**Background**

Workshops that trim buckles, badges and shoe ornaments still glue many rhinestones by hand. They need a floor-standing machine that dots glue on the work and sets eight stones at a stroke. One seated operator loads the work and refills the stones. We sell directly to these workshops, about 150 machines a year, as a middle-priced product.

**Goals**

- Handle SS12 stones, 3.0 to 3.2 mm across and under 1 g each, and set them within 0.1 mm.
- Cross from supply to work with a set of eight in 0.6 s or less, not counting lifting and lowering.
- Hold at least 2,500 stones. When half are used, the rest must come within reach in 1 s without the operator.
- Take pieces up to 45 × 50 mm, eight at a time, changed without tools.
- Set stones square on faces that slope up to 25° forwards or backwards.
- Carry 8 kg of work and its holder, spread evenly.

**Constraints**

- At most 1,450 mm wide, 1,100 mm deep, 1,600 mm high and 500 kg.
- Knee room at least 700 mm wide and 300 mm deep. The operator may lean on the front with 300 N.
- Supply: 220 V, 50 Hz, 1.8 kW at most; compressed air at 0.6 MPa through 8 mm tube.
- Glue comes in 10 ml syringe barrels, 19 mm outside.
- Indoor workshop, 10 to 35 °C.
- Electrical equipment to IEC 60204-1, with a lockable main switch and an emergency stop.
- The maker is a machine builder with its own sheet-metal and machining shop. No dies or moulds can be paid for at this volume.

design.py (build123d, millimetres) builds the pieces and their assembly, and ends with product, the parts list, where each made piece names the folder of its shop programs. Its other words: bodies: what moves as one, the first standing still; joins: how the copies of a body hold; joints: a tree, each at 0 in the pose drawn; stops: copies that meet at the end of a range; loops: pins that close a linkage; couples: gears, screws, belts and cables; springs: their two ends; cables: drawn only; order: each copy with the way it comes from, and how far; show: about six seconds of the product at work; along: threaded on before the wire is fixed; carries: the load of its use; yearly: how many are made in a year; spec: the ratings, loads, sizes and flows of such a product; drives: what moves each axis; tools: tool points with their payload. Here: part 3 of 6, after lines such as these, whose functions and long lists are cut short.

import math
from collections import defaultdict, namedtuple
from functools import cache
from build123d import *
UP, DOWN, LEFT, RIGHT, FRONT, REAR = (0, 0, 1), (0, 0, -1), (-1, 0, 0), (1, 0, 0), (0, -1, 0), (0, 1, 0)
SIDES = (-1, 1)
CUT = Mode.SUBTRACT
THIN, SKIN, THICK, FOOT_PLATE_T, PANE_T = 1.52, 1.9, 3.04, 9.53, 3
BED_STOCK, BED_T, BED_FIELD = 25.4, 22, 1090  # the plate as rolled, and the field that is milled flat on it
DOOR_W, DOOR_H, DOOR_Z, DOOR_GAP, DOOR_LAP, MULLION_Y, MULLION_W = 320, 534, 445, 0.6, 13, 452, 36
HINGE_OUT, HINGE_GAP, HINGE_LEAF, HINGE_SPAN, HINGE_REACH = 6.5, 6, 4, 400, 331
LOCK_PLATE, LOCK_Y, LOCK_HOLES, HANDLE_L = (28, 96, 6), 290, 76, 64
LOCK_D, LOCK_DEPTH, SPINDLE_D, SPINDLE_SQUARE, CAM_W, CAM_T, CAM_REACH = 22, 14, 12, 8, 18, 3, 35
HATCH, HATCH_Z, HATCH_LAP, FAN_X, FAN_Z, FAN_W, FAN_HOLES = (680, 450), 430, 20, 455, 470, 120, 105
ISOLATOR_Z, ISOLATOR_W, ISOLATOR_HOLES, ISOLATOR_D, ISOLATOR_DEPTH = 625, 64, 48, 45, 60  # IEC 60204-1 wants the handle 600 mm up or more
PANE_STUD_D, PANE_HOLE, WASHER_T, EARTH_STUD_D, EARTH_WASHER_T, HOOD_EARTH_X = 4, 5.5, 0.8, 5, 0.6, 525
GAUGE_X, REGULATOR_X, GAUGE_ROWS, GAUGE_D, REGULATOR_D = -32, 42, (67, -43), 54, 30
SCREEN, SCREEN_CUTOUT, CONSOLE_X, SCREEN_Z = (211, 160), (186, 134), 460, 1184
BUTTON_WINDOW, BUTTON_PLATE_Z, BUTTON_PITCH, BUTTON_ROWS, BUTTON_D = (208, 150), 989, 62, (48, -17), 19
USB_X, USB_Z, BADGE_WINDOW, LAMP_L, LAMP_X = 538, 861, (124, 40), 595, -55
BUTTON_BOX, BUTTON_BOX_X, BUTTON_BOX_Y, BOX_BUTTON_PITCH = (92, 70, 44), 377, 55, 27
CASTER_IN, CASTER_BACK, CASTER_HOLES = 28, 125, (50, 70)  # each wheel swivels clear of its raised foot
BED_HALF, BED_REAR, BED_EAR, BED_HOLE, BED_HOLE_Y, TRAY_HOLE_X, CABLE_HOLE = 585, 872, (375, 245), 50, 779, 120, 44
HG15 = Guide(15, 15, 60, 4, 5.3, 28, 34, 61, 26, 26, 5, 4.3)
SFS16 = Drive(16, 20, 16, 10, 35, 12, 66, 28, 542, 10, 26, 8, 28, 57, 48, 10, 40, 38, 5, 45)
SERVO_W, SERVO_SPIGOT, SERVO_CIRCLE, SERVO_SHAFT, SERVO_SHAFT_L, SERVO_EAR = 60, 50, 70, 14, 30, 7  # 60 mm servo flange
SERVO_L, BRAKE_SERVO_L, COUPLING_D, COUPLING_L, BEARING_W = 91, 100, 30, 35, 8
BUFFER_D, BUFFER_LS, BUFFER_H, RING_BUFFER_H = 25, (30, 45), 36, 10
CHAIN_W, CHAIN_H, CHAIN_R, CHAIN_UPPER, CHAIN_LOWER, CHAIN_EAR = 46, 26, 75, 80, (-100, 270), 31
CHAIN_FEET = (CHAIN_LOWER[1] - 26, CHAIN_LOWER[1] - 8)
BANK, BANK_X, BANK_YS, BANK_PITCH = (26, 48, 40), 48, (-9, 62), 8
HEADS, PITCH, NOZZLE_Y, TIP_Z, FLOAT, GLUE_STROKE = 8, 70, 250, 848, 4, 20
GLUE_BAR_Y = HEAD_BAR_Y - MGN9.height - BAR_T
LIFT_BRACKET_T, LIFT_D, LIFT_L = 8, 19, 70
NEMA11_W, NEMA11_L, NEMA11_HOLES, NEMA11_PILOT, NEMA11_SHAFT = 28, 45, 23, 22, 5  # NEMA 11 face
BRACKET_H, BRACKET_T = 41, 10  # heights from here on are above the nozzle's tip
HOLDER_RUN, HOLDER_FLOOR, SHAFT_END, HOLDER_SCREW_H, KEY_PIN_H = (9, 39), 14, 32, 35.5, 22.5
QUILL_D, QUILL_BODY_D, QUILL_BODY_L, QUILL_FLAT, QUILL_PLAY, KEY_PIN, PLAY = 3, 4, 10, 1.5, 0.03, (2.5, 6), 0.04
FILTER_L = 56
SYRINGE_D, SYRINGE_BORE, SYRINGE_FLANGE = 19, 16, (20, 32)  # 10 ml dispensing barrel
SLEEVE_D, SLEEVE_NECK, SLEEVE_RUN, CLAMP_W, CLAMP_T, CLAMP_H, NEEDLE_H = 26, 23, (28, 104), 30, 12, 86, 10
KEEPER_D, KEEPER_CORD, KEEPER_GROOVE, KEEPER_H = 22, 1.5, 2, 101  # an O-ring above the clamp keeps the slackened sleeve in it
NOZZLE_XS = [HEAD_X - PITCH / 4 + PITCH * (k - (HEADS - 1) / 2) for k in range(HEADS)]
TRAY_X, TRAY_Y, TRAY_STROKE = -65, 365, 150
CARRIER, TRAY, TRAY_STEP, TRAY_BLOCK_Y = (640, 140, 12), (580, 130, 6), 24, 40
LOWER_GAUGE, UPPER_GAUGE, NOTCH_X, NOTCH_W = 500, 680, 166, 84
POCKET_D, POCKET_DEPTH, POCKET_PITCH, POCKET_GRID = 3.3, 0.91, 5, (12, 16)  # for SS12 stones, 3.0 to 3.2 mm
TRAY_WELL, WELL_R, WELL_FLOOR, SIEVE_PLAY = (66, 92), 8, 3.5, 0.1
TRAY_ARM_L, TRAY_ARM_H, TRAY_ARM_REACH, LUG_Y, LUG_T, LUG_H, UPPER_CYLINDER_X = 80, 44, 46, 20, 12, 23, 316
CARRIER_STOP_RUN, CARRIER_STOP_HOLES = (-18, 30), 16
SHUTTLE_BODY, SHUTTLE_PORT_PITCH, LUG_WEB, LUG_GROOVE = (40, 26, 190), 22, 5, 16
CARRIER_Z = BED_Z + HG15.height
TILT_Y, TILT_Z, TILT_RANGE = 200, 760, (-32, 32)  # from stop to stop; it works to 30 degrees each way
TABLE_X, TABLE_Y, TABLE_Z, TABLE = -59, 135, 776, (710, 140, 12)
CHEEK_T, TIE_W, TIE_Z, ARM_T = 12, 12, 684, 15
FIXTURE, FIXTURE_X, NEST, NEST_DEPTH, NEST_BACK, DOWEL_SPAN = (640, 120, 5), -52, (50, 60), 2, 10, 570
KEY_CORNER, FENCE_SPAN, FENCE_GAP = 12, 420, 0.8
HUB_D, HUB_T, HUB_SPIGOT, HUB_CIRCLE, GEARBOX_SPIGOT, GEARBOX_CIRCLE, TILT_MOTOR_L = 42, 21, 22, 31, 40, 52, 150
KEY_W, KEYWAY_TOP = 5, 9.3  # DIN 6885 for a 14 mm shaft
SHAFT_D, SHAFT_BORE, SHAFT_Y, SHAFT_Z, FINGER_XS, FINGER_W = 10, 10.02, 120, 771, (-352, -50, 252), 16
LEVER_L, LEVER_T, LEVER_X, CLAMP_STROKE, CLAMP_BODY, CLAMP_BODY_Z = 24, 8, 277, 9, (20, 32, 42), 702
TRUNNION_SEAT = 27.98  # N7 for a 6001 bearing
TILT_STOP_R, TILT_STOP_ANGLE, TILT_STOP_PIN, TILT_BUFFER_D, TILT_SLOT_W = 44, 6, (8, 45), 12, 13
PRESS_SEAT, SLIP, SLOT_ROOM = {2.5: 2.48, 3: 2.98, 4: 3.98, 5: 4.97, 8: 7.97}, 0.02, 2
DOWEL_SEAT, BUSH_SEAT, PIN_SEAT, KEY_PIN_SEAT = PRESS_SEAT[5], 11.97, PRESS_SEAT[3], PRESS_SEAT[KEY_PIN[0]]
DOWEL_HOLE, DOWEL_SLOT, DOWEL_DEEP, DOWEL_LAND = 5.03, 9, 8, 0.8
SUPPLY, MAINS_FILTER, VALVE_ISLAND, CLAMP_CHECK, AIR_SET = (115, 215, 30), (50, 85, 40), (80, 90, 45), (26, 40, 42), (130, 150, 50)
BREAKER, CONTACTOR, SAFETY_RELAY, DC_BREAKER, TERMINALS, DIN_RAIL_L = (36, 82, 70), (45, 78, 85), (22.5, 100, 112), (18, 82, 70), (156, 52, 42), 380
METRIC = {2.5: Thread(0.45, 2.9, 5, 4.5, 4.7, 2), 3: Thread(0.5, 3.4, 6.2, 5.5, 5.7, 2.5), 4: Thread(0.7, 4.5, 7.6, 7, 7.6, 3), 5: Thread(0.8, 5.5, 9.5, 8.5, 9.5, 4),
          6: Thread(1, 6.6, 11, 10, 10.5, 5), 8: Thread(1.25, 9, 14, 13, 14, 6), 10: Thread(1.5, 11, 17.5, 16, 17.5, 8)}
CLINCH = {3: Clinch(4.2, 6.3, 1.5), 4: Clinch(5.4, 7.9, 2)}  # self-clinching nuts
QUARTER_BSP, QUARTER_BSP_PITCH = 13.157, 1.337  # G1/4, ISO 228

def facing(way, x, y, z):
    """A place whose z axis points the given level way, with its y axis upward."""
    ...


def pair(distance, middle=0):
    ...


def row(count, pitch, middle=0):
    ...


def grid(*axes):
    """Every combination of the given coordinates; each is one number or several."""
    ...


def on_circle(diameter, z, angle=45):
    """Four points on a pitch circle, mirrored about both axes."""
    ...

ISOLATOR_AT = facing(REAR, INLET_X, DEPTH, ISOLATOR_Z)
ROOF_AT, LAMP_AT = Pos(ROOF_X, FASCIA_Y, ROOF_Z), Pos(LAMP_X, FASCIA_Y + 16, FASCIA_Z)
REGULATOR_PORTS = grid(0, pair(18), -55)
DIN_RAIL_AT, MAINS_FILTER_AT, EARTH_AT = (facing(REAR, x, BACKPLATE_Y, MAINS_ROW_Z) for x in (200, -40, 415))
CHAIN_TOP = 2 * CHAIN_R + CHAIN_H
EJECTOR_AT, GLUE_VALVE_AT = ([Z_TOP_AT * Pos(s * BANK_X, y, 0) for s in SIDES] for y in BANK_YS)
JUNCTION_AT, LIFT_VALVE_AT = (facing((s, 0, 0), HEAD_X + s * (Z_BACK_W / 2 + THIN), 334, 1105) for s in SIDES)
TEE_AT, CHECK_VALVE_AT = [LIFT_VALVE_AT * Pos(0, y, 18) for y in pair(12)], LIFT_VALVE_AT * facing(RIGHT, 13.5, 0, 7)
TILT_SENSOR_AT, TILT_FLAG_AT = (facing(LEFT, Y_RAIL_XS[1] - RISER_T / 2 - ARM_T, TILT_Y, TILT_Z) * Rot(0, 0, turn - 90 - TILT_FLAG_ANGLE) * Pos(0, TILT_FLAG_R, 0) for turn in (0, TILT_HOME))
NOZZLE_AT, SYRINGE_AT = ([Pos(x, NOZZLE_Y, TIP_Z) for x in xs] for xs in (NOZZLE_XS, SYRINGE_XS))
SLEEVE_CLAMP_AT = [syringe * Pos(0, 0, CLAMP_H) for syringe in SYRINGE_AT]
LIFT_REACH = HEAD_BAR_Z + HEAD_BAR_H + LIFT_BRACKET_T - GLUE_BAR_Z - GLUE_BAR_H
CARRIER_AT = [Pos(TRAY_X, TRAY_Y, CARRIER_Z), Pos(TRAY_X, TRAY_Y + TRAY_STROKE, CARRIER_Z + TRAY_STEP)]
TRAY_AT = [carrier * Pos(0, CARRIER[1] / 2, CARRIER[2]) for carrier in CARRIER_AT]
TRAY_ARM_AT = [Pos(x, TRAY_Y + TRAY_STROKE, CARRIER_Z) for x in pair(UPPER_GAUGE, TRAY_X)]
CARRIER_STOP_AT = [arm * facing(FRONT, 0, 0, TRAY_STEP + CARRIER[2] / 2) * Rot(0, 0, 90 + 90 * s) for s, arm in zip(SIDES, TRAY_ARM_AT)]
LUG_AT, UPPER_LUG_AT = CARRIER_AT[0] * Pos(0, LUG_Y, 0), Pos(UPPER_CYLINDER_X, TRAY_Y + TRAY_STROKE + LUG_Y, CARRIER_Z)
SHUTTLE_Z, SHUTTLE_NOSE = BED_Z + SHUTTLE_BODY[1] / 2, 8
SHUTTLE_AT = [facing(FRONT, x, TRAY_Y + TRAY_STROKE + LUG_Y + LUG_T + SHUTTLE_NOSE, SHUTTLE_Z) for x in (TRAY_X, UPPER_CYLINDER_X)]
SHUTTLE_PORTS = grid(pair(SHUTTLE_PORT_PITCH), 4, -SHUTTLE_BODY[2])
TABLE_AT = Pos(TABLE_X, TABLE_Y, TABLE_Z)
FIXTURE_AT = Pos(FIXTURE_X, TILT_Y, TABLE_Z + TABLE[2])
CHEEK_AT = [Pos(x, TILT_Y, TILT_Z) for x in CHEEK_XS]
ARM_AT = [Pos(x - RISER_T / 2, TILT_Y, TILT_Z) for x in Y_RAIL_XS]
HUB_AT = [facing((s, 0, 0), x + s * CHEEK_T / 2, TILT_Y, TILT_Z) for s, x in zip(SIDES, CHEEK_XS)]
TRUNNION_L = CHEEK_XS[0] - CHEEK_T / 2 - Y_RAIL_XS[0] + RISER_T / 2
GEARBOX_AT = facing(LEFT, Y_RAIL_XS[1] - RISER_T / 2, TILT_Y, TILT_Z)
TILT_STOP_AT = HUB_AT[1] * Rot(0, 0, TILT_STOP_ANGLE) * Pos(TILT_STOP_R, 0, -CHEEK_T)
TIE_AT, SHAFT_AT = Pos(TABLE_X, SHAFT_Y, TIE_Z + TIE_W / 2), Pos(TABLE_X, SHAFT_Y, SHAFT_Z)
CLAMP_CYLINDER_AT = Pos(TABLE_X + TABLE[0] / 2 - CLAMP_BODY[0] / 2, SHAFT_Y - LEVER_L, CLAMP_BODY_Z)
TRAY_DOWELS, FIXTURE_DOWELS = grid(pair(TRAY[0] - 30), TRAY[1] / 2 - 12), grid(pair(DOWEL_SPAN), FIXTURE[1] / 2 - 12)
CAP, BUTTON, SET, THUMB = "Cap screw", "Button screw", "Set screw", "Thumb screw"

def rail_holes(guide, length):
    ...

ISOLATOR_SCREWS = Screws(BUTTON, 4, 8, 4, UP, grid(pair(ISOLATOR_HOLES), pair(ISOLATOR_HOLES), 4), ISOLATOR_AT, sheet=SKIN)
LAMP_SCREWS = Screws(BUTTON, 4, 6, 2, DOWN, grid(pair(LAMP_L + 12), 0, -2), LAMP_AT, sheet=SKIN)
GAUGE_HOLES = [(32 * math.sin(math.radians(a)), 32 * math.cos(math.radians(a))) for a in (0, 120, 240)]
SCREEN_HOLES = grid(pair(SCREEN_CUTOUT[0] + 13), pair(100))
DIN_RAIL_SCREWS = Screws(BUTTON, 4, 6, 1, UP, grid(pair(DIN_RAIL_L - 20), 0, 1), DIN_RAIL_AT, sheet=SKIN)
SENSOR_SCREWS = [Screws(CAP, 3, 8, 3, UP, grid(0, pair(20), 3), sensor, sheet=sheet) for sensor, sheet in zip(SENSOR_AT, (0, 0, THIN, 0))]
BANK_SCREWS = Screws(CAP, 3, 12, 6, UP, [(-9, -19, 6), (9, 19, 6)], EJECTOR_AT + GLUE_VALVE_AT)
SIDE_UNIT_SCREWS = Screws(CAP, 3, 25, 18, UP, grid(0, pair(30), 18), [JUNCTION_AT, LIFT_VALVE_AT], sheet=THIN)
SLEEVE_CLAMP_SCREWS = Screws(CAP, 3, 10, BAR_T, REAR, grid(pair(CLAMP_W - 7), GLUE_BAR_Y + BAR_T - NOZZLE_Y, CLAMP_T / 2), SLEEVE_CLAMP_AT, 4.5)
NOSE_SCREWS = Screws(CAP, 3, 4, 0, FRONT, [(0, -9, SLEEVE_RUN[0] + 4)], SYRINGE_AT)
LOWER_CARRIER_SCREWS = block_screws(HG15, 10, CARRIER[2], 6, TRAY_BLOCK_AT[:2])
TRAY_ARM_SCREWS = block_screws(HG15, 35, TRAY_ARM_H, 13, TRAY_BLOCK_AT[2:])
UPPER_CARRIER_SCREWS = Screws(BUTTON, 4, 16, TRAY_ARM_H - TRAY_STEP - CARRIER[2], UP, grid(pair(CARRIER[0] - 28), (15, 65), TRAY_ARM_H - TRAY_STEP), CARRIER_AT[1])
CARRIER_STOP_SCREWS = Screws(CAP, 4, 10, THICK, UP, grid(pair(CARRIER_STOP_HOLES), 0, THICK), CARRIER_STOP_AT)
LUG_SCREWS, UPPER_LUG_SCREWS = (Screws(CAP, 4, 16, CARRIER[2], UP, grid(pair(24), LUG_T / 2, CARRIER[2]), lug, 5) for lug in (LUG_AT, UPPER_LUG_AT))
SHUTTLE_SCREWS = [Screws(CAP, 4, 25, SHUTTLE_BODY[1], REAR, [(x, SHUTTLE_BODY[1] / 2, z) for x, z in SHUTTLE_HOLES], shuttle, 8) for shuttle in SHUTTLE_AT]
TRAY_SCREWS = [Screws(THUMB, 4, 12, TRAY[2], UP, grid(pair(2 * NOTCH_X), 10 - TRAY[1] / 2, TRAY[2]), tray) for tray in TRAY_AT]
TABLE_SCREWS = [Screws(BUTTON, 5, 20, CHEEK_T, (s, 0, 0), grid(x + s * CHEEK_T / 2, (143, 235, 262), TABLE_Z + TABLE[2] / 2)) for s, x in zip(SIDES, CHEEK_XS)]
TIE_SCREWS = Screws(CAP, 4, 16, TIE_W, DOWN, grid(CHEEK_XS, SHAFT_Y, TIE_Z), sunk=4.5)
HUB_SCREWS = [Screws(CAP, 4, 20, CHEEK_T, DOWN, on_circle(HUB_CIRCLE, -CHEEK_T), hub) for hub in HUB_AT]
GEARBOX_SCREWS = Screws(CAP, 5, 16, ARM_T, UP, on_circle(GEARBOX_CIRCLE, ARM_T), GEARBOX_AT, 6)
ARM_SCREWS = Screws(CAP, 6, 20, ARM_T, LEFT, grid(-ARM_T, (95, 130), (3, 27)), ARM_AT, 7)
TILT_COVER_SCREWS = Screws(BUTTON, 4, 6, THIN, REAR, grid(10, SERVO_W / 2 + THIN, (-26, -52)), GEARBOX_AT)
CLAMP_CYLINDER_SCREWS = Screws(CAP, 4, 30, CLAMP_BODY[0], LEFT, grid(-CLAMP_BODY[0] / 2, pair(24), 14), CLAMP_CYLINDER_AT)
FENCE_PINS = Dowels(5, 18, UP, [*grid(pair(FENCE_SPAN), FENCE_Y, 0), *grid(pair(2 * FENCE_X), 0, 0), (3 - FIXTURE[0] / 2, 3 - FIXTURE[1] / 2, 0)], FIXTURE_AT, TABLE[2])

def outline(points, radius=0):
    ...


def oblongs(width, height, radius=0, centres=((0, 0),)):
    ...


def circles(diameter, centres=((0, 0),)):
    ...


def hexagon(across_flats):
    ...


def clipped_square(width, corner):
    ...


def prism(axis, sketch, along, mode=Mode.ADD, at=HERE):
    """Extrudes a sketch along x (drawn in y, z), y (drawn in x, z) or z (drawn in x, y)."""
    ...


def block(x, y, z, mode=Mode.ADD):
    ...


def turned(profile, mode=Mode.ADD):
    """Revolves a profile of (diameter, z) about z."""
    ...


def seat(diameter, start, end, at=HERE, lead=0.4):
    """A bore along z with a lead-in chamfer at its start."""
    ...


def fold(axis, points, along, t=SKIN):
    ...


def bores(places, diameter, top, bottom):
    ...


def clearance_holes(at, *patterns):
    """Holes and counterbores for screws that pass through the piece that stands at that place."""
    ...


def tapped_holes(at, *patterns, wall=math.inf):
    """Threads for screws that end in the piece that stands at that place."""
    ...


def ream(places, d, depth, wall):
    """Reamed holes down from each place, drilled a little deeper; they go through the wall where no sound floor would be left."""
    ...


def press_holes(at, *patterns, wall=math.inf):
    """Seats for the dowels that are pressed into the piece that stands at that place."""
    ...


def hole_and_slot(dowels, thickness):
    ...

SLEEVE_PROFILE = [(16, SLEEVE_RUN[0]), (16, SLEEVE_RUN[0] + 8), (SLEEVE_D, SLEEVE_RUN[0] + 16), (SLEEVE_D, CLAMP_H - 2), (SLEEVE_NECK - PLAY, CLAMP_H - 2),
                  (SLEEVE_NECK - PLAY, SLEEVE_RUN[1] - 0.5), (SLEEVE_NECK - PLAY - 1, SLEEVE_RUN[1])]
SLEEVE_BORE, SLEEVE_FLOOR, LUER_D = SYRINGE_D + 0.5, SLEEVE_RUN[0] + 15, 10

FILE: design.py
SPRING_D, SPRING_WIRE, SPRING_L, SPRING_FREE, SPRING_COILS = 3.8, 0.3, SHAFT_END - HOLDER_FLOOR - QUILL_BODY_L, 12, 7


def make_quill_spring():  # 0.9 N at rest against the vacuum's 0.6 N, 1.9 N at full float
    with BuildPart() as spring:
        prism("z", circles(SPRING_D), (0, SPRING_L))
        prism("z", circles(SPRING_D - 2 * SPRING_WIRE), (0, SPRING_L), CUT)
    return spring.part


def make_syringe_sleeve():
    with BuildPart() as sleeve:
        turned([(LUER_D + 0.1, SLEEVE_RUN[0]), *SLEEVE_PROFILE, (SLEEVE_BORE, SLEEVE_RUN[1]), (SLEEVE_BORE, SLEEVE_FLOOR), (LUER_D + 0.1, SLEEVE_FLOOR)])
        prism("z", circles(SLEEVE_D) - circles(KEEPER_D), pair(KEEPER_GROOVE, KEEPER_H), CUT)
        tapped_holes(SYRINGE_AT[0], NOSE_SCREWS, wall=6)
    return sleeve.part


def make_sleeve_clamp():
    """Its thumb screw sets the height of the needle."""
    with BuildPart() as clamp:
        half, back = CLAMP_W / 2, GLUE_BAR_Y - NOZZLE_Y
        prism("z", outline([(-half, back), (-half, -9), (-6, -18), (6, -18), (half, -9), (half, back)]), (0, CLAMP_T))
        seat(SLEEVE_NECK, 0, CLAMP_T)
        prism("y", circles(4, [(0, CLAMP_T / 2)]), (0, -20), CUT)
        tapped_holes(SLEEVE_CLAMP_AT[0], SLEEVE_CLAMP_SCREWS)
    return clamp.part


# ---------------------------------------------------------------- Stone trays

def carrier_plate(level):
    prism("z", oblongs(CARRIER[0], CARRIER[1], 3, [(0, CARRIER[1] / 2)]), (0, CARRIER[2]))
    prism("z", oblongs(NOTCH_W, 18, 7, grid(pair(2 * NOTCH_X), 0)), (0, CARRIER[2]), CUT)  # finger notches under the tray's edge
    ream([Pos(x, y + CARRIER[1] / 2, CARRIER[2]) for x, y in TRAY_DOWELS], DOWEL_SEAT, DOWEL_DEEP, CARRIER[2])
    tapped_holes(CARRIER_AT[level], TRAY_SCREWS[level], wall=CARRIER[2])


def make_lower_carrier():
    with BuildPart() as carrier:
        carrier_plate(0)
        clearance_holes(CARRIER_AT[0], LOWER_CARRIER_SCREWS, LUG_SCREWS)
    return carrier.part


def make_upper_carrier():
    with BuildPart() as carrier:
        carrier_plate(1)
        tapped_holes(CARRIER_AT[1], UPPER_CARRIER_SCREWS, wall=CARRIER[2])
    return carrier.part


def make_stone_tray():
    """Each head has a well, whose wall locates a sieve and whose rim keeps the loose stones."""
    with BuildPart() as tray:
        prism("z", oblongs(TRAY[0], TRAY[1], 4), (0, TRAY[2]))
        prism("z", oblongs(*TRAY_WELL, WELL_R, grid(row(HEADS, PITCH), 0)), (WELL_FLOOR, TRAY[2]), CUT)
        hole_and_slot(TRAY_DOWELS, TRAY[2])
        clearance_holes(TRAY_AT[0], TRAY_SCREWS[0])
    return tray.part


def make_sieve():
    """Bonded on a well's floor with film adhesive, each of its holes is the pocket of one stone."""
    with BuildPart() as sieve:
        prism("z", oblongs(TRAY_WELL[0] - SIEVE_PLAY, TRAY_WELL[1] - SIEVE_PLAY, WELL_R), (0, POCKET_DEPTH))
        with GridLocations(POCKET_PITCH, POCKET_PITCH, *POCKET_GRID):
            Hole(POCKET_D / 2)
    return sieve.part


def tray_arm(side):
    at, half = TRAY_ARM_AT[side > 0], HG15.block_w / 2 + 1
    block(2 * half, (0, TRAY_ARM_L), (0, TRAY_ARM_H))
    block((0, -side * TRAY_ARM_REACH), (0, TRAY_ARM_L), (TRAY_STEP + CARRIER[2], TRAY_ARM_H))
    clearance_holes(at, TRAY_ARM_SCREWS, UPPER_CARRIER_SCREWS)
    tapped_holes(at, CARRIER_STOP_SCREWS)


def make_left_tray_arm():
    with BuildPart() as arm:
        tray_arm(-1)
    return arm.part


def make_right_tray_arm():
    """Its outer ledge carries the lug of the upper shuttle's cylinder."""
    with BuildPart() as arm:
        block((0, UPPER_CYLINDER_X - TRAY_X - UPPER_GAUGE / 2 + 20), (0, 45), (0, CARRIER[2]))
        tray_arm(1)
        fillet(arm.edges().filter_by(Axis.Z).sort_by_distance((HG15.block_w / 2 + 1, 45, 5))[0], 7)
        clearance_holes(TRAY_ARM_AT[1], UPPER_LUG_SCREWS)
    return arm.part


def make_carrier_stop():
    """On the front of each tray arm; the upper carrier is squared against the two."""
    start, end = CARRIER_STOP_RUN
    with BuildPart() as plate:
        prism("z", oblongs(end - start, CARRIER[2], 2, [((start + end) / 2, 0)]), (0, THICK))
        clearance_holes(CARRIER_STOP_AT[0], CARRIER_STOP_SCREWS)
    return plate.part


def make_tray_lug():
    """The rod finds its own line in the hole as the tray is run back; a nut then clamps the web to its shoulder."""
    with BuildPart() as lug:
        block(36, (0, LUG_T), (0, -LUG_H))
        block(LUG_GROOVE, (0, LUG_T - LUG_WEB), (0, -LUG_H), CUT)
        prism("y", circles(METRIC[6].clear, [(0, SHUTTLE_Z - CARRIER_Z)]), (0, LUG_T), CUT)
        tapped_holes(LUG_AT, LUG_SCREWS)
    return lug.part


# ---------------------------------------------------------------- Work table

def make_table():
    with BuildPart() as table:
        block(TABLE[0], (0, TABLE[1]), (0, TABLE[2]))
        ream([TABLE_AT.inverse() * FIXTURE_AT * Pos(x, y, 0) for x, y in FIXTURE_DOWELS], DOWEL_SEAT, DOWEL_DEEP, TABLE[2])
        press_holes(TABLE_AT, FENCE_PINS, wall=TABLE[2])
        tapped_holes(TABLE_AT, *TABLE_SCREWS)
    return table.part


def make_fixture():
    """One nest for each head's workpiece. The wrong way round it rides on the corner pin, and the clamp's reed switch stays open."""
    x, y = FIXTURE[0] / 2, FIXTURE[1] / 2
    with BuildPart() as strip:
        prism("z", outline([(KEY_CORNER - x, -y), (x, -y), (x, y), (-x, y), (-x, KEY_CORNER - y)], 4), (0, FIXTURE[2]))
        prism("z", oblongs(*NEST, 8, grid([nozzle - FIXTURE_X for nozzle in NOZZLE_XS], NEST_BACK)), (FIXTURE[2] - NEST_DEPTH, FIXTURE[2]), CUT)
        hole_and_slot(FIXTURE_DOWELS, FIXTURE[2])
    return strip.part


def make_cheek():
    foot, top = TIE_Z + TIE_W - TILT_Z, TABLE_Z + TABLE[2] + 3 - TILT_Z
    with BuildPart() as cheek:
        prism("x", outline([(-124, foot), (-60, foot), (25, -26), (72, 8), (72, top), (-94, top), (-94, -10), (-124, -24)], 7), CHEEK_T)
        prism("x", circles(HUB_SPIGOT), CHEEK_T, CUT)
        prism("x", circles(BUSH_SEAT, [(SHAFT_Y - TILT_Y, SHAFT_Z - TILT_Z)]), CHEEK_T, CUT)
        prism("z", circles(PIN_SEAT), (0, 40), CUT, CHEEK_AT[1].inverse() * TILT_FLAG_AT)
        bores([CHEEK_AT[1].inverse() * TILT_STOP_AT], PRESS_SEAT[TILT_STOP_PIN[0]], CHEEK_T, 0)
        clearance_holes(CHEEK_AT[1], TABLE_SCREWS[1], HUB_SCREWS[1])
        tapped_holes(CHEEK_AT[1], CLAMP_CYLINDER_SCREWS, wall=CHEEK_T)
        tapped_holes(CHEEK_AT[1], TIE_SCREWS)
    return cheek.part


def make_tie_bar():
    with BuildPart() as bar:
        block(TABLE[0] + 2 * CHEEK_T, TIE_W, TIE_W)
        clearance_holes(TIE_AT, TIE_SCREWS)
    return bar.part


def table_arm(side):
    prism("x", outline([(-60, -34), (40, -34), (80, -9), (143, -9), (143, 40), (-60, 40)], 8), (0, -ARM_T))
    clearance_holes(ARM_AT[side > 0], ARM_SCREWS)


def make_bearing_arm():
    with BuildPart() as arm:
        table_arm(-1)
        seat(TRUNNION_SEAT, 0, -BEARING_W, facing(RIGHT, 0, 0, 0))
        prism("x", circles(23), (0, -ARM_T), CUT)
    return arm.part


def make_gearbox_arm():
    """The ends of its curved slot stop the table."""
    swing = TILT_RANGE[1] - math.degrees((TILT_SLOT_W - TILT_BUFFER_D) / 2 / TILT_STOP_R)
    with BuildPart() as arm:
        table_arm(1)
        seat(GEARBOX_SPIGOT, 0, -ARM_T, facing(RIGHT, 0, 0, 0))
        with BuildSketch(Plane.YZ) as slot:
            SlotArc(Edge.make_circle(TILT_STOP_R, start_angle=-swing, end_angle=swing), TILT_SLOT_W, rotation=TILT_STOP_ANGLE)
        extrude(slot.sketch, -ARM_T, mode=CUT)
        clearance_holes(ARM_AT[1], GEARBOX_SCREWS)
        tapped_holes(ARM_AT[1], SENSOR_SCREWS[3])
    return arm.part


SPIGOT_PROFILE = [(HUB_SPIGOT - 1, -5), (HUB_SPIGOT - PLAY, -4.5), (HUB_SPIGOT - PLAY, 0), (HUB_D, 0)]
TRUNNION_PROFILE = [(HUB_D, 10), (16, 10), (16, TRUNNION_L), (12, TRUNNION_L), (12, TRUNNION_L + BEARING_W + 1), (11, TRUNNION_L + BEARING_W + 2)]


def make_trunnion():
    with BuildPart() as stub:
        turned([(0, SPIGOT_PROFILE[0][1]), *SPIGOT_PROFILE, *TRUNNION_PROFILE, (0, TRUNNION_PROFILE[-1][1])])
        tapped_holes(HUB_AT[0], HUB_SCREWS[0], wall=TRUNNION_PROFILE[0][1])
    return stub.part


def make_tilt_hub():
    """The gearbox shaft's key turns it; the set screw holds it endwise."""
    with BuildPart() as hub:
        turned([(0, SPIGOT_PROFILE[0][1]), *SPIGOT_PROFILE, (HUB_D, HUB_T), (0, HUB_T)])
        seat(SERVO_SHAFT, HUB_T, SPIGOT_PROFILE[0][1])
        block((0, KEYWAY_TOP), KEY_W, 2 * HUB_T, CUT)
        tapped_holes(HUB_AT[1], HUB_SCREWS[1])
        prism("y", circles(5, [(0, HUB_T / 2)]), (0, -HUB_D), CUT)
    return hub.part


def make_clamp_shaft():
    with BuildPart() as shaft:
        prism("x", circles(SHAFT_D), TABLE[0] + 2 * CHEEK_T)
        prism("z", circles(PIN_SEAT, [(LEVER_X - TABLE_X, 0)]), 2 * SHAFT_D, CUT)
    return shaft.part


def make_clamp_finger():
    nose = TABLE_Z + TABLE[2] + FIXTURE[2] - SHAFT_Z
    with BuildPart() as finger:
        prism("x", outline([(-10, -19), (10, -19), (10, nose), (28, nose), (28, nose + 3), (20, nose + 6), (-2, nose + 6), (-10, nose)]), FINGER_W)
        fillet(finger.edges().filter_by(Axis.X).sort_by_distance((0, 10, nose))[0], 4)
        prism("x", circles(SHAFT_BORE), FINGER_W, CUT)
        prism("y", circles(5), (0, -12), CUT)
    return finger.part


def make_clamp_lever():
    with BuildPart() as lever:
        prism("x", outline([(11, -11), (11, 11), (-8, 11), (-LEVER_L - 9, 6), (-LEVER_L - 9, -6), (-8, -11)], 5), LEVER_T)
        prism("x", circles(SHAFT_BORE), LEVER_T, CUT)
        prism("x", oblongs(8, 4.1, 2.05, [(-LEVER_L - 1, 0)]), LEVER_T, CUT)
        prism("z", circles(PIN_SEAT), 2 * LEVER_L, CUT)
    return lever.part


def make_tilt_cover():
    edge = SERVO_W / 2 + THIN
    with BuildPart() as cover:
        fold("z", [(edge + 2, -7), (edge + 2, edge), (-SERVO_W / 2, edge)], (-10, -109), THIN)
        clearance_holes(GEARBOX_AT, TILT_COVER_SCREWS)
    return cover.part


# ---------------------------------------------------------------- Standard parts

@cache
def make_screw(kind, d, length):
    size = METRIC[d]
    head = {CAP: [(size.cap, 0), (size.cap, d)], BUTTON: [(size.button, 0), (size.button, 0.1 * d), (1.5 * d, 0.35 * d), (0.8 * d, 0.55 * d)], SET: [],
            THUMB: [(2.5 * d, 0), (2.5 * d, d - 0.5), (2.5 * d - 1, d)]}[kind]
    top, key = head[-1][1] if head else 0, {CAP: size.key, BUTTON: 0.62 * d, SET: d / 2}.get(kind)
    with BuildPart() as screw:
        turned([(0, -length), (0.78 * d, -length), (d, 0.12 * d - length), (d, 0), *head, (0, top)])
        if key:
            prism("z", hexagon(key), (top, top - 0.45 * d), CUT)
    return screw.part


def ring(outside, bore, along):
    with BuildPart() as body:
        prism("z", circles(outside), along)
        prism("z", circles(bore), along, CUT)
    return body.part


def nut(d, across_flats, height):
    with BuildPart() as body:
        prism("z", hexagon(across_flats), (0, height))
        prism("z", circles(d), (0, height), CUT)
    return body.part


def make_pane_nut():
    with BuildPart() as body:
        add(nut(PANE_STUD_D, 7, 3.2))
        turned([(PANE_STUD_D, 3.2), (6.6, 3.2), (5.6, 5), (PANE_STUD_D, 5)])
    return body.part


def round_part(profile):
    with BuildPart() as body:
        turned(profile)
    return body.part


def dowel(d, length):
    return round_part([(0, 0), (0.8 * d, 0), (d, 0.1 * d), (d, length - 0.1 * d), (0.8 * d, length), (0, length)])


def make_locating_pin():
    """Only a short land stands out of the plate, so that a tray or fixture can be tipped off it."""
    return round_part([(0, 0), (4, 0), (5, 0.5), (5, DOWEL_DEEP + DOWEL_LAND), (2, 12), (0, 12)])


def clinch_nut(d):
    hole, body, height = CLINCH[d]
    return round_part([(d, -0.9), (hole, -0.9), (hole, 0), (body, 0), (body, height), (d, height)])


def clinch_stud(d, length):
    return round_part([(0, 0), (d, 0), (d, length - 0.12 * d), (0.77 * d, length), (0, length)])


def inner_ring(bore, outside, width):
    return ring(bore + 0.32 * (outside - bore), bore, (0, width))


def outer_ring(bore, outside, width):
    return ring(outside, bore + 0.32 * (outside - bore) + 0.06, (0, width))


def make_e_clip():  # DIN 6799 7
    with BuildPart() as clip:
        add(ring(14, 7, (0, 0.9)))
        block((0, 7), 5.8, (0, 0.9), CUT)
    return clip.part


# ---------------------------------------------------------------- Bought units: guides and drives

def rail_section(guide, play=0):
    x, top, groove = guide.rail_w / 2 + play, guide.rail_h, 0.12 * guide.rail_w
    half = [(x, 0), (x, 0.4 * top + play), (x - groove, 0.52 * top + play), (x - groove, 0.66 * top - play), (x, 0.78 * top - play), (x, top + play)]
    return outline(half + [(-y, z) for y, z in half[::-1]])


def guide_rail(guide, length):
    holes, size = grid(rail_holes(guide, length), 0), METRIC[guide.screw]
    with BuildPart() as rail:
        prism("x", rail_section(guide), length)
        prism("z", circles(size.clear, holes), (0, guide.rail_h), CUT)
        prism("z", circles(size.counterbore, holes), (guide.rail_h - guide.sunk, guide.rail_h), CUT)
    return rail.part


def guide_block(guide):
    with BuildPart() as body:
        block(0.66 * guide.block_l, guide.block_w, (guide.lift, guide.height))
        block(guide.block_l, guide.block_w - 1, (guide.lift, guide.height - 0.6))
        prism("x", rail_section(guide, 0.03), guide.block_l, CUT)
        prism("z", circles(guide.screw, grid(pair(guide.along), pair(guide.across))), (guide.height - guide.thread, guide.height), CUT)
    return body.part


def ball_screw(drive):
    shoulder, end = drive.bearing + 2 * BEARING_W, drive.tail + drive.tail_w
    groove = [(drive.tail_d, end + 0.1), (7, end + 0.1), (7, end + 1.05), (drive.tail_d, end + 1.05)] if drive is SFS16 else []
    return round_part([(0, drive.end), (drive.tip - 1, drive.end), (drive.tip, drive.end + 0.5), (drive.tip, drive.end + 16), (drive.journal, drive.end + 17), (drive.journal, shoulder),
                       (drive.d, shoulder), (drive.d, drive.tail), (drive.tail_d, drive.tail), *groove, (drive.tail_d, end + 3), (drive.tail_d - 1, end + 3.5), (0, end + 3.5)])


def ball_nut(drive):
    with BuildPart() as body:
        prism("z", circles(drive.flange), (0, drive.flange_t))
        block(drive.flange, drive.flats, (0, drive.flange_t), Mode.INTERSECT)
        prism("z", circles(drive.nut - PLAY), (0, drive.flange_t - drive.nut_l))
        prism("z", circles(drive.d + 0.1), 2 * drive.nut_l, CUT)
        prism("z", circles(METRIC[drive.bolt].clear, on_circle(drive.circle, 0, drive.bolt_angle)), (0, drive.flange_t), CUT)
    return body.part


def lock_nut(drive):
    with BuildPart() as body:
        prism("z", circles(drive.journal + 4.5), (0, -4))
        prism("z", hexagon(drive.journal + 7), (-4, -9))
        prism("z", circles(drive.journal), (0, -9), CUT)
    return body.part


def coupling(drive):
    """Both hubs are slit and clamp their shafts."""
    waist, deep = (COUPLING_L / 2 - 3, COUPLING_L / 2 + 3), SERVO_SHAFT_L - drive.coupling + 1
    with BuildPart() as body:
        turned([(SERVO_SHAFT, 0), (COUPLING_D, 0), (COUPLING_D, waist[0]), (COUPLING_D - 3, waist[0]), (COUPLING_D - 3, waist[1]), (COUPLING_D, waist[1]),
                (COUPLING_D, COUPLING_L), (drive.tip, COUPLING_L), (drive.tip, deep), (SERVO_SHAFT, deep)])
        for hub in ((0, waist[0]), (waist[1], COUPLING_L)):
            block((0, COUPLING_D), 1, hub, CUT)
    return body.part


def servo_case(length):
    with BuildPart() as case:
        prism("z", clipped_square(SERVO_W, 3), (0, -SERVO_EAR))
        prism("z", clipped_square(SERVO_W, 5), (0, 6 - length))
        prism("z", clipped_square(SERVO_W - 6, 8), (0, -length))
        prism("z", circles(15, on_circle(SERVO_CIRCLE + 4, 0)), (-SERVO_EAR, -length), CUT)
        prism("z", circles(METRIC[5].clear, on_circle(SERVO_CIRCLE, 0)), (0, -SERVO_EAR), CUT)
        prism("z", circles(SERVO_SPIGOT - PLAY), (0, 3))
        for z in SERVO_PLUGS:  # keyed sockets for power and encoder
            block((0, -SERVO_W / 2 - 10), 20, pair(16, z))
        turned([(0, 3), (SERVO_SHAFT + 0.06, 3), (SERVO_SHAFT + 0.06, -11.95), (31, -11.95), (31, -56.05), (SERVO_SHAFT + 0.06, -56.05), (SERVO_SHAFT + 0.06, -69), (0, -69)], CUT)
    return case.part


SERVO_PLUGS = (-45, -73)


def make_servo_rotor():
    return round_part([(0, SERVO_SHAFT_L), (SERVO_SHAFT - 1, SERVO_SHAFT_L), (SERVO_SHAFT, SERVO_SHAFT_L - 0.5), (SERVO_SHAFT, -12), (30, -12), (30, -56), (SERVO_SHAFT, -56), (SERVO_SHAFT, -68), (0, -68)])


def buffer(length):
    return round_part([(0, -10), (6, -10), (6, 0), (BUFFER_D, 0), (BUFFER_D, length - 2), (BUFFER_D - 4, length), (0, length)])


def make_home_sensor():
    with BuildPart() as sensor:
        block(7, 26, (0, 3))
        block(7, 13, (0, 15))
        block(7, 5, (6, 15), CUT)
        prism("z", circles(METRIC[3].clear, grid(0, pair(20))), (0, 3), CUT)
    return sensor.part


def chain_band(height):
    middle = CHAIN_TOP / 2
    with BuildSketch() as sketch:
        for radius, mode in ((CHAIN_R + height / 2, Mode.ADD), (CHAIN_R - height / 2, CUT)):
            with Locations((CHAIN_UPPER, middle)):
                SlotCenterToCenter(2 * CHAIN_UPPER, 2 * radius, mode=mode)
        with Locations((CHAIN_UPPER, middle)):
            Rectangle(4 * CHAIN_UPPER, 2 * CHAIN_TOP, align=(Align.MIN, Align.CENTER), mode=CUT)
        Rectangle(4 * CHAIN_UPPER, CHAIN_TOP, align=(Align.MIN, Align.CENTER), mode=CUT)
    return sketch.sketch


def make_chain_bend():  # the links of the bend and the upper run move as one, and slide into the lower run
    middle = CHAIN_TOP / 2
    links = [Pos(x, middle) for x in (0, 26, 52)] + [Pos(0, middle) * Rot(0, 0, angle) for angle in range(20, 180, 20)]
    with BuildPart() as chain:
        prism("y", chain_band(CHAIN_H), CHAIN_W)
        prism("y", chain_band(CHAIN_H - 8), CHAIN_W - 5, CUT)
        block(CHAIN_UPPER, CHAIN_W, (0, 2.2), CUT)
        with BuildSketch(mode=Mode.PRIVATE) as gaps:
            with Locations(*links):
                with Locations((0, CHAIN_R)):
                    Circle(3)
                with Locations(*grid(0, pair(CHAIN_H, CHAIN_R))):
                    Rectangle(3, 14)
        prism("y", gaps.sketch, CHAIN_W, CUT)
        prism("z", circles(4, grid(CHAIN_UPPER - 10, pair(24))), (CHAIN_TOP - 4, CHAIN_TOP), CUT)
    return chain.part


def make_chain_run():
    with BuildPart() as chain:
        block(CHAIN_LOWER, CHAIN_W + 6, (0, CHAIN_H))
        block(CHAIN_LOWER, CHAIN_W + 0.4, (2, CHAIN_H), CUT)
        prism("y", circles(6, grid(row(13, 26, 78), CHAIN_H / 2)), 2 * CHAIN_W, CUT)
        prism("y", oblongs(3, 14, 0, grid(row(13, 26, 78), CHAIN_H)), 2 * CHAIN_W, CUT)
        block((CHAIN_FEET[0] - 8, CHAIN_LOWER[1]), 2 * CHAIN_EAR + 9, (0, 2))
        prism("z", circles(METRIC[4].clear, grid(CHAIN_FEET, pair(2 * CHAIN_EAR))), (0, 2), CUT)
    return chain.part


def make_stepper_case():
    with BuildPart() as case:
        prism("z", clipped_square(NEMA11_W - 0.6, 4), (0, NEMA11_L))
        for bell in ((0, 8), (NEMA11_L - 10, NEMA11_L)):
            prism("z", clipped_square(NEMA11_W, 1.5), bell)
        prism("z", circles(NEMA11_PILOT - PLAY), (0, -2))
        block(12, (0, -NEMA11_W / 2 - 6), (NEMA11_L - 18, NEMA11_L - 10))
        prism("z", circles(2.5, grid(pair(NEMA11_HOLES), pair(NEMA11_HOLES))), (0, 5), CUT)
        turned([(0, -2), (NEMA11_SHAFT + PLAY, -2), (NEMA11_SHAFT + PLAY, 7.95), (16.4, 7.95), (16.4, 32.05), (NEMA11_SHAFT + PLAY, 32.05), (NEMA11_SHAFT + PLAY, 38.5),
                (3, 38.5), (3, 40), (5, 40), (5, NEMA11_L), (0, NEMA11_L)], CUT)
    return case.part


def make_stepper_rotor():
    end = SHAFT_END - BRACKET_H - BRACKET_T
    return round_part([(2.5, end), (NEMA11_SHAFT - 0.3, end), (NEMA11_SHAFT, end + 0.6), (NEMA11_SHAFT, 8), (16, 8), (16, 32), (NEMA11_SHAFT, 32), (NEMA11_SHAFT, 38), (2.5, 38)])


def make_tilt_motor():
    with BuildPart() as case:
        prism("z", clipped_square(SERVO_W, 5), (0, -62))
        prism("z", clipped_square(SERVO_W - 3, 6), (0, -TILT_MOTOR_L))
        prism("z", circles(GEARBOX_SPIGOT - PLAY), (0, 3))
        prism("z", circles(5, on_circle(GEARBOX_CIRCLE, 0)), (0, -9), CUT)
        turned([(0, 3), (SERVO_SHAFT + 0.06, 3), (SERVO_SHAFT + 0.06, -19.95), (36.4, -19.95), (36.4, -40.05), (0, -40.05)], CUT)
        tapped_holes(GEARBOX_AT, TILT_COVER_SCREWS)
    return case.part


def make_tilt_output():
    with BuildPart() as shaft:
        turned([(0, 35), (SERVO_SHAFT - 1, 35), (SERVO_SHAFT, 34.5), (SERVO_SHAFT, -20), (36, -20), (36, -40), (0, -40)])
        prism("x", oblongs(KEY_W, 20, KEY_W / 2, [(0, 23)]), (0, 0.3 - KEYWAY_TOP))
    return shaft.part


# ---------------------------------------------------------------- Bought units: air and glue

def make_inline_filter():
    return round_part([(2.5, -4), (5, -4), (5, 0), (9, 0), (9, 8), (6, 10), (6, 20), (11, 22), (11, FILTER_L - 8), (8, FILTER_L - 6), (8, FILTER_L - 2), (10, FILTER_L - 2), (10, FILTER_L), (2.5, FILTER_L)])


SYRINGE_TOP, ADAPTER_TOP = 116, 144


def make_syringe():  # Luer lock, ISO 80369-7
    with BuildPart() as body:
        turned([(0, 26), (LUER_D, 26), (LUER_D, SLEEVE_FLOOR), (SYRINGE_D, SLEEVE_FLOOR), (SYRINGE_D, SYRINGE_TOP), (0, SYRINGE_TOP)])
        prism("z", oblongs(*SYRINGE_FLANGE, SYRINGE_FLANGE[0] / 2), (SYRINGE_TOP - 2, SYRINGE_TOP))
        turned([(0, 26), (2, 26), (2, SLEEVE_FLOOR + 1), (SYRINGE_BORE, SLEEVE_FLOOR + 5), (SYRINGE_BORE, SYRINGE_TOP), (0, SYRINGE_TOP)], CUT)
    return body.part


def make_syringe_adapter():
    """A quarter turn hooks its two jaws under the barrel's flange."""
    top, (width, length) = SYRINGE_TOP, SYRINGE_FLANGE
    with BuildPart() as adapter:
        prism("z", oblongs(width + 3, length + 4, (width + 3) / 2), (top - 4, top + 4))
        block(2 * width, length + 0.4, (top - 2, top), CUT)
        block(2 * width, width + 4, (top - 4, top), CUT)
        turned([(0, top - 8), (SYRINGE_BORE, top - 8), (SYRINGE_BORE, top), (22, top), (22, top + 6), (12, top + 9), (12, top + 17), (8, top + 19), (7, ADAPTER_TOP), (0, ADAPTER_TOP)])
        prism("z", circles(2.5), (top - 8, ADAPTER_TOP), CUT)
    return adapter.part


def make_needle():
    return round_part([(0.4, NEEDLE_H), (0.8, NEEDLE_H), (0.8, 18), (3.5, 18), (6.5, 26), (2, 26), (0.4, 19)])

def barrel(bore, rod, ends, nose):
    """A cylinder's bore between its ends, and the guide for its rod from the second end to the nose."""
    turned([(0, ends[0]), (bore + 0.06, ends[0]), (bore + 0.06, ends[1]), (rod + 0.06, ends[1]), (rod + 0.06, nose), (0, nose)], CUT)


LIFT_PORTS = (10, 62)


def make_lift_cylinder():
    with BuildPart() as body:
        turned([(0, -8), (10, -8), (10, 0), (LIFT_D, 0), (LIFT_D, 17), (17.5, 17), (17.5, 55), (LIFT_D, 55), (LIFT_D, LIFT_L), (0, LIFT_L)])
        prism("y", circles(9, grid(0, LIFT_PORTS)), (0, 15))
        barrel(16, 5, (30 + GLUE_STROKE, 20), -8)
        prism("z", circles(5.06), (0, LIFT_L), CUT)
    return body.part


def make_lift_piston():
    """The locked nuts on the two tail rods are set to end both down strokes together."""
    stop = LIFT_L + GLUE_STROKE
    with BuildPart() as piston:
        prism("z", circles(5), (-LIFT_REACH - 10, stop + 10))
        prism("z", circles(16), (22 + GLUE_STROKE, 30 + GLUE_STROKE))
        prism("z", circles(10), (stop, stop + 5))
        prism("z", hexagon(8), (stop + 5, stop + 8))
    return piston.part


def make_shuttle_cylinder():
    with BuildPart() as body:
        prism("z", oblongs(*SHUTTLE_BODY[:2], 1), (0, -SHUTTLE_BODY[2]))
        barrel(20, 8, (-22 - TRAY_STROKE, -12), 0)
        clearance_holes(SHUTTLE_AT[0], SHUTTLE_SCREWS[0])
        bores([Pos(port) for port in SHUTTLE_PORTS], 5, 6, 0)
    return body.part


def make_shuttle_piston():
    return round_part([(0, -22 - TRAY_STROKE), (20, -22 - TRAY_STROKE), (20, -12 - TRAY_STROKE), (8, -12 - TRAY_STROKE), (8, SHUTTLE_NOSE), (6, SHUTTLE_NOSE), (6, SHUTTLE_NOSE + 11), (0, SHUTTLE_NOSE + 11)])


CLAMP_PORTS, KNUCKLE_H = (14, 34), SHAFT_Z - CLAMP_BODY_Z


def make_clamp_cylinder():
    with BuildPart() as body:
        prism("z", oblongs(*CLAMP_BODY[:2], 1), (0, CLAMP_BODY[2]))
        prism("y", circles(10, grid(0, CLAMP_PORTS)), (0, -CLAMP_BODY[1] / 2 - 10))
        barrel(16, 6, (29 - CLAMP_STROKE, 36), CLAMP_BODY[2])
        clearance_holes(CLAMP_CYLINDER_AT, CLAMP_CYLINDER_SCREWS)
    return body.part


def make_clamp_piston():
    with BuildPart() as piston:
        turned([(0, 29), (16, 29), (16, 35), (6, 35), (6, KNUCKLE_H - 8), (0, KNUCKLE_H - 8)])
        block(8, 10, (KNUCKLE_H - 10, KNUCKLE_H + 5))
        prism("x", circles(4, [(0, KNUCKLE_H)]), 8, CUT)
    return piston.part


def make_valve_bank():
    """Four valves on one base, each with its outlet on top."""
    with BuildPart() as bank:
        block(BANK[0], BANK[1], (0, 6))
        block(BANK[0], 30, (0, 14))
        prism("z", oblongs(BANK[0] - 2, BANK_PITCH - 2, 0, grid(0, row(4, BANK_PITCH))), (0, BANK[2] - 8))
        prism("z", circles(5.6, grid(0, row(4, BANK_PITCH))), (0, BANK[2]))
        clearance_holes(EJECTOR_AT[0], BANK_SCREWS)
    return bank.part


def make_junction_box():
    with BuildPart() as box:
        prism("z", oblongs(36, 52, 3), (0, 18))
        clearance_holes(JUNCTION_AT, SIDE_UNIT_SCREWS)
    return box.part


def make_lift_valve():
    with BuildPart() as valve:
        prism("z", oblongs(27, 50, 1), (0, 18))
        clearance_holes(LIFT_VALVE_AT, SIDE_UNIT_SCREWS)
        bores([LIFT_VALVE_AT.inverse() * port for port in (*TEE_AT, CHECK_VALVE_AT)], 5, 0, -6)
    return valve.part


FITTING_L, TEE_BRANCH, THROTTLE_BRANCH = 22, (-14, 0, 10), (0, 16, 8)


def make_tee_fitting():
    with BuildPart() as tee:
        turned([(0, -4), (5, -4), (5, 0), (10, 0), (10, FITTING_L), (0, FITTING_L)])
        prism("x", circles(9, [TEE_BRANCH[1:]]), (0, TEE_BRANCH[0]))
        prism("z", circles(2.5), 3 * FITTING_L, CUT)
        prism("x", circles(2, [TEE_BRANCH[1:]]), (0, TEE_BRANCH[0]), CUT)
    return tee.part


def make_throttle():  # meters the air that leaves a tray's cylinder, and is locked at 0.75 s a stroke
    with BuildPart() as throttle:
        turned([(0, -4), (5, -4), (5, 0), (10, 0), (10, 15), (4, 15), (4, 23), (7, 23), (7, 28), (0, 28)])
        prism("z", hexagon(8), (15, 20))
        prism("y", circles(9, [THROTTLE_BRANCH[::2]]), (0, THROTTLE_BRANCH[1]))
        prism("z", circles(2.5), (-4, 11), CUT)
        prism("y", circles(2, [THROTTLE_BRANCH[::2]]), (0, THROTTLE_BRANCH[1]), CUT)
    return throttle.part


def make_check_valve():  # keeps the needles up when the air is dumped
    return round_part([(2.5, -4), (5, -4), (5, 0), (11, 0), (11, FITTING_L), (2.5, FITTING_L)])


def make_lift_valve_coil():
    with BuildPart() as coil:
        block(22, (-25, -54), (1, 21))
    return coil.part


def make_gauge_case():
    with BuildPart() as case:
        turned([(0, -36), (13, -36), (13, -24), (GAUGE_D, -24), (GAUGE_D, 0), (71, 0), (71, 2), (58, 2), (57, 8), (52, 8), (52, 5), (54, 5), (54, 3), (0, 3)])
        prism("z", circles(METRIC[3].clear, GAUGE_HOLES), (0, 2), CUT)
    return case.part


def make_gauge_dial():
    with BuildPart() as dial:
        prism("z", circles(54), (3, 5))
        with BuildSketch(Plane.XY.offset(5)):
            with PolarLocations(22, 11, -45, 297):
                Rectangle(5, 0.8)
        extrude(amount=-0.4, mode=CUT)
        prism("z", outline([(-14, -14), (6, 4), (4, 6)]), (5, 6))
    return dial.part


def make_regulator():
    with BuildPart() as body:
        block(40, 40, (-THICK, -55))
        turned([(0, -THICK), (REGULATOR_D, -THICK), (REGULATOR_D, 9), (26, 9), (26, 30), (22, 34), (0, 34)])
        with BuildSketch(Plane.XY.offset(12)):
            with PolarLocations(13.5, 12):
                Circle(1.5)
        extrude(amount=25, mode=CUT)
        bores([Pos(port) for port in REGULATOR_PORTS], QUARTER_BSP, 10, 0)
    return body.part


def make_clamp_check_valve():
    """Traps the air that holds the clamp shut; pressure in the opening line, which runs through it, or the knob in front lets it go."""
    width, height, depth = CLAMP_CHECK
    with BuildPart() as valve:
        ears(CLAMP_CHECK)
        block(width, height, (0, depth - 8))
        prism("z", circles(12), (0, depth))
    return valve.part


def make_air_set():
    """Shut-off valve, filter, cylinder regulator, pressure switch and distributor on one bracket."""
    width, height, depth = AIR_SET
    with BuildPart() as unit:
        ears(AIR_SET)
        block(width, (-5, 35), (0, depth))
        prism("y", circles(38, [(-10, depth / 2 + 3)]), (0, 10 - height / 2))
        prism("y", circles(28, grid((-45, 35), depth / 2)), (0, height / 2 - 12))
    return unit.part


# ---------------------------------------------------------------- Bought units: cabinet fittings and controls

def make_foot():
    with BuildPart() as foot:
        turned([(0, 8), (122, 8), (122, 21), (40, 33), (24, 33), (24, 165), (0, 165)])
        prism("z", hexagon(32), (33, 44))
    return foot.part


CASTER_AXLE = (-16, -74)


def make_caster_fork():
    with BuildPart() as fork:
        prism("z", oblongs(CASTER_HOLES[0] + 16, CASTER_HOLES[1] + 16, 6), (0, -4))
        prism("z", circles(METRIC[6].clear, grid(*map(pair, CASTER_HOLES))), (0, -4), CUT)
        prism("z", circles(62), (0, -20))
        prism("x", outline([(-27, -20), (25, -20), (-6, -84), (-27, -84)]), 48)
        block(40, 80, (-26, -90), CUT)
        prism("x", circles(12, [CASTER_AXLE]), 58)
    return fork.part


def make_caster_wheel():
    with BuildPart() as wheel:
        prism("x", circles(76, [CASTER_AXLE]), 39.6)
        fillet(wheel.edges().filter_by(GeomType.CIRCLE), 4)
        prism("x", circles(12.1, [CASTER_AXLE]), 40, CUT)
    return wheel.part


def make_hinge_base():
    """Its lug stops the door at a right angle."""
    with BuildPart() as leaf:
        block((-HINGE_OUT, HINGE_LEAF - HINGE_OUT), (0, -21), 40)
        prism("z", circles(10), 40)
        block((-HINGE_OUT, 7), (0, -8), 40)
        prism("z", circles(10.4), 20.2, CUT)
        prism("z", circles(4), 40)
        prism("x", circles(METRIC[4].clear, grid(-14, pair(24))), 20, CUT)
    return leaf.part


def make_hinge_leaf():
    with BuildPart() as leaf:
        block((0, -HINGE_LEAF), (HINGE_GAP, 32), 40)
        block((0, -HINGE_LEAF), (0, 21), 20)
        prism("z", circles(10), 20)
        prism("z", circles(4.08), 20, CUT)
        prism("x", circles(METRIC[4].clear, grid(25, pair(24))), 20, CUT)
    return leaf.part


def make_lock_case():
    width, height, thickness = LOCK_PLATE
    with BuildPart() as case:
        prism("z", oblongs(width, height, 6), (0, thickness))
        prism("z", circles(LOCK_D), (0, 0.1 - LOCK_DEPTH))
        prism("z", circles(SPINDLE_D + 0.1), (thickness, -LOCK_DEPTH), CUT)
        prism("z", circles(4, grid(0, pair(LOCK_HOLES))), (0, thickness - 1), CUT)
    return case.part


def make_lock_handle():
    """It turns only with the key in its barrel."""
    foot, end = LOCK_PLATE[2] + 0.1, 0.2 - LOCK_DEPTH - CAM_T
    with BuildPart() as handle:
        turned([(0, -LOCK_DEPTH), (SPINDLE_D, -LOCK_DEPTH), (SPINDLE_D, foot), (24, foot), (24, 20), (21, 22), (0, 22)])
        prism("z", oblongs(14, HANDLE_L, 5, [(0, -HANDLE_L / 2)]), (14, 20))
        block(SPINDLE_SQUARE, SPINDLE_SQUARE, (-LOCK_DEPTH, end))
        block(2, 8, (14, 22), CUT)
        prism("z", circles(6), (end, end + 13), CUT)
    return handle.part


def make_lock_cam():  # its cranked tongue lies behind the wall between the two doors
    tongue = -2 * SKIN - DOOR_GAP - 0.05
    face = [(-CAM_W / 2, -LOCK_DEPTH), (13, -LOCK_DEPTH), (21, tongue), (CAM_REACH, tongue)]
    with BuildPart() as cam:
        fold("y", face[::-1], CAM_W, CAM_T)
        block(SPINDLE_SQUARE + 0.1, SPINDLE_SQUARE + 0.1, (0, -2 * LOCK_DEPTH), CUT)
    return cam.part


def make_isolator():
    with BuildPart() as switch:
        prism("z", oblongs(ISOLATOR_W, ISOLATOR_W, 4), (0, 4))
        prism("z", circles(ISOLATOR_D), (-ISOLATOR_DEPTH, 10))
        clearance_holes(ISOLATOR_AT, ISOLATOR_SCREWS)
    return switch.part


def make_isolator_knob():  # a padlock through its grip holds it off
    with BuildPart() as knob:
        prism("z", circles(ISOLATOR_D - 3), (10, 16))
        prism("z", oblongs(12, ISOLATOR_D + 5, 4), (10, 32))
        prism("x", circles(8, [(14, 24)]), 12, CUT)
    return knob.part


def make_door_catch():
    with BuildPart() as catch:
        block(MULLION_W + 34, 30, (-SKIN, -14))
        prism("z", oblongs(12, 30, 0, grid(pair(MULLION_W + 22), 0)), (-14, DOOR_GAP))
        prism("z", circles(4, grid(0, pair(16))), (-SKIN, -10), CUT)
    return catch.part


def make_lamp():
    with BuildPart() as lamp:
        block(LAMP_L + 24, 16, (0, -2))
        block(LAMP_L, 22, (0, -18))
        prism("x", circles(20, [(0, -21)]), LAMP_L)
        for s in SIDES:  # end caps
            prism("x", oblongs(24, 30, 11, [(0, -18)]), (s * LAMP_L / 2, s * (LAMP_L / 2 - 12)))
        clearance_holes(LAMP_AT, LAMP_SCREWS)
    return lamp.part


SCREEN_GLASS = (160, 98)


def make_screen_case():
    with BuildPart() as case:
        prism("z", oblongs(*SCREEN, 6), (0, 7))
        chamfer(case.edges().group_by(Axis.Z)[-1], 2)
        prism("z", oblongs(SCREEN_CUTOUT[0] - 1, SCREEN_CUTOUT[1] - 1, 2), (0, -32))
        block(*SCREEN_GLASS, (5, 7), CUT)
        prism("z", circles(3, SCREEN_HOLES), (0, 4.5), CUT)
    return case.part


def make_screen_glass():
    with BuildPart() as glass:
        block(*SCREEN_GLASS, (5, 6))
    return glass.part


def make_push_button():
    return round_part([(0, -32), (16, -32), (16, -20), (BUTTON_D, -20), (BUTTON_D, 0), (24, 0), (22, 3), (17, 3), (17, 2), (16, 2), (16, 4), (0, 4)])


def make_stop_button():
    return round_part([(0, -32), (16, -32), (16, -20), (BUTTON_D, -20), (BUTTON_D, 0), (24, 0), (24, 8), (14, 8), (14, 13), (33, 13), (33, 20), (26, 24), (0, 25)])


def make_usb_socket():
    with BuildPart() as socket:
        prism("z", oblongs(38, 12, 6), (-SKIN, -10))
        block(18, 12, (-SKIN, -30))
        block(12.5, 5.1, (0, -12), CUT)  # USB type A
        prism("z", circles(3, grid(pair(30), 0)), (0, -10), CUT)
    return socket.part


def make_button_box():
    with BuildPart() as box:
        prism("z", oblongs(*BUTTON_BOX[:2], 3), (0, BUTTON_BOX[2]))
        prism("z", circles(4, grid(pair(50), 0)), (0, 8), CUT)
    return box.part


def make_fan():
    with BuildPart() as fan:
        prism("z", oblongs(FAN_W, FAN_W, 6), (0, 25))
        prism("z", circles(FAN_W - 5), (0, 25), CUT)
        prism("z", circles(42), (1, 25))
        with BuildSketch(Plane.XY.offset(21)):
            with PolarLocations(39, 4, 45):
                Rectangle(42, 6)
        extrude(amount=4)
        with PolarLocations(37, 7):
            with Locations(Pos(0, 0, 11) * Rot(35, 0, 0)):
                Box(37, 20, 1.5)
        prism("z", circles(4, grid(pair(FAN_HOLES), pair(FAN_HOLES))), (0, 8), CUT)
    return fan.part


def make_gland():
    with BuildPart() as gland:
        turned([(0, -8), (16, -8), (16, 0), (15.2, 0), (15.2, 5.5), (21.2, 5.5), (21.2, 19), (15.2, 25), (0, 25)])
        prism("z", hexagon(19), (0, 3.5))
        prism("z", circles(10), (-8, 25), CUT)
    return gland.part


def make_grommet():
    bore, groove = CABLE_HOLE - 5, SKIN / 2
    return round_part([(bore, 3.5), (CABLE_HOLE + 4, 3.5), (CABLE_HOLE + 6, groove), (CABLE_HOLE, groove), (CABLE_HOLE, -groove), (CABLE_HOLE + 1.4, -groove), (CABLE_HOLE - 1, -4), (bore, -4)])


def make_bed_grommet():
    bore = BED_HOLE - 5
    return round_part([(bore, 2), (BED_HOLE + 4, 2), (BED_HOLE + 6, 0), (BED_HOLE, 0), (BED_HOLE, -10), (BED_HOLE + 0.6, -10), (BED_HOLE - 1, -BED_T), (bore, -BED_T)])


def make_air_inlet():  # M16 bulkhead with a push-in socket for 8 mm tube at each end
    with BuildPart() as inlet:
        turned([(0, -20), (16, -20), (16, 0), (14, 0), (14, 18), (0, 18)])
        prism("z", hexagon(19), (0, 6))
        prism("z", circles(8), 44, CUT)
    return inlet.part


# ---------------------------------------------------------------- Bought units on the backplate

def ears(case):
    block(min(case[0], 40), case[1] + 23, (0, 3))
    prism("z", circles(METRIC[4].clear, grid(0, pair(case[1] + 12))), (0, 3), CUT)


def cased_unit(case, sockets, fins=0):
    """A case on two ears, with a row of keyed sockets on its face and cooling fins down one side."""
    width, height, depth = case
    places = grid(0, row(sockets, height / (sockets + 0.5)))
    with BuildPart() as unit:
        ears(case)
        block(width, height, (0, depth - 6))
        prism("z", oblongs(0.6 * width, 18, 0, places), (0, depth))
        if fins:
            prism("y", oblongs(16, 5, 0, grid(width / 2, row(fins, 9, depth / 2 - 6))), height, CUT)
    return unit.part


def make_din_rail():  # EN 60715 TH35-7.5
    half = [(13.5, 0), (13.5, 6.5), (17.5, 6.5), (17.5, 7.5), (12.5, 7.5), (12.5, 1)]
    with BuildPart() as rail:
        prism("x", outline(half + [(-y, z) for y, z in half[::-1]]), DIN_RAIL_L)
        clearance_holes(DIN_RAIL_AT, DIN_RAIL_SCREWS)
    return rail.part
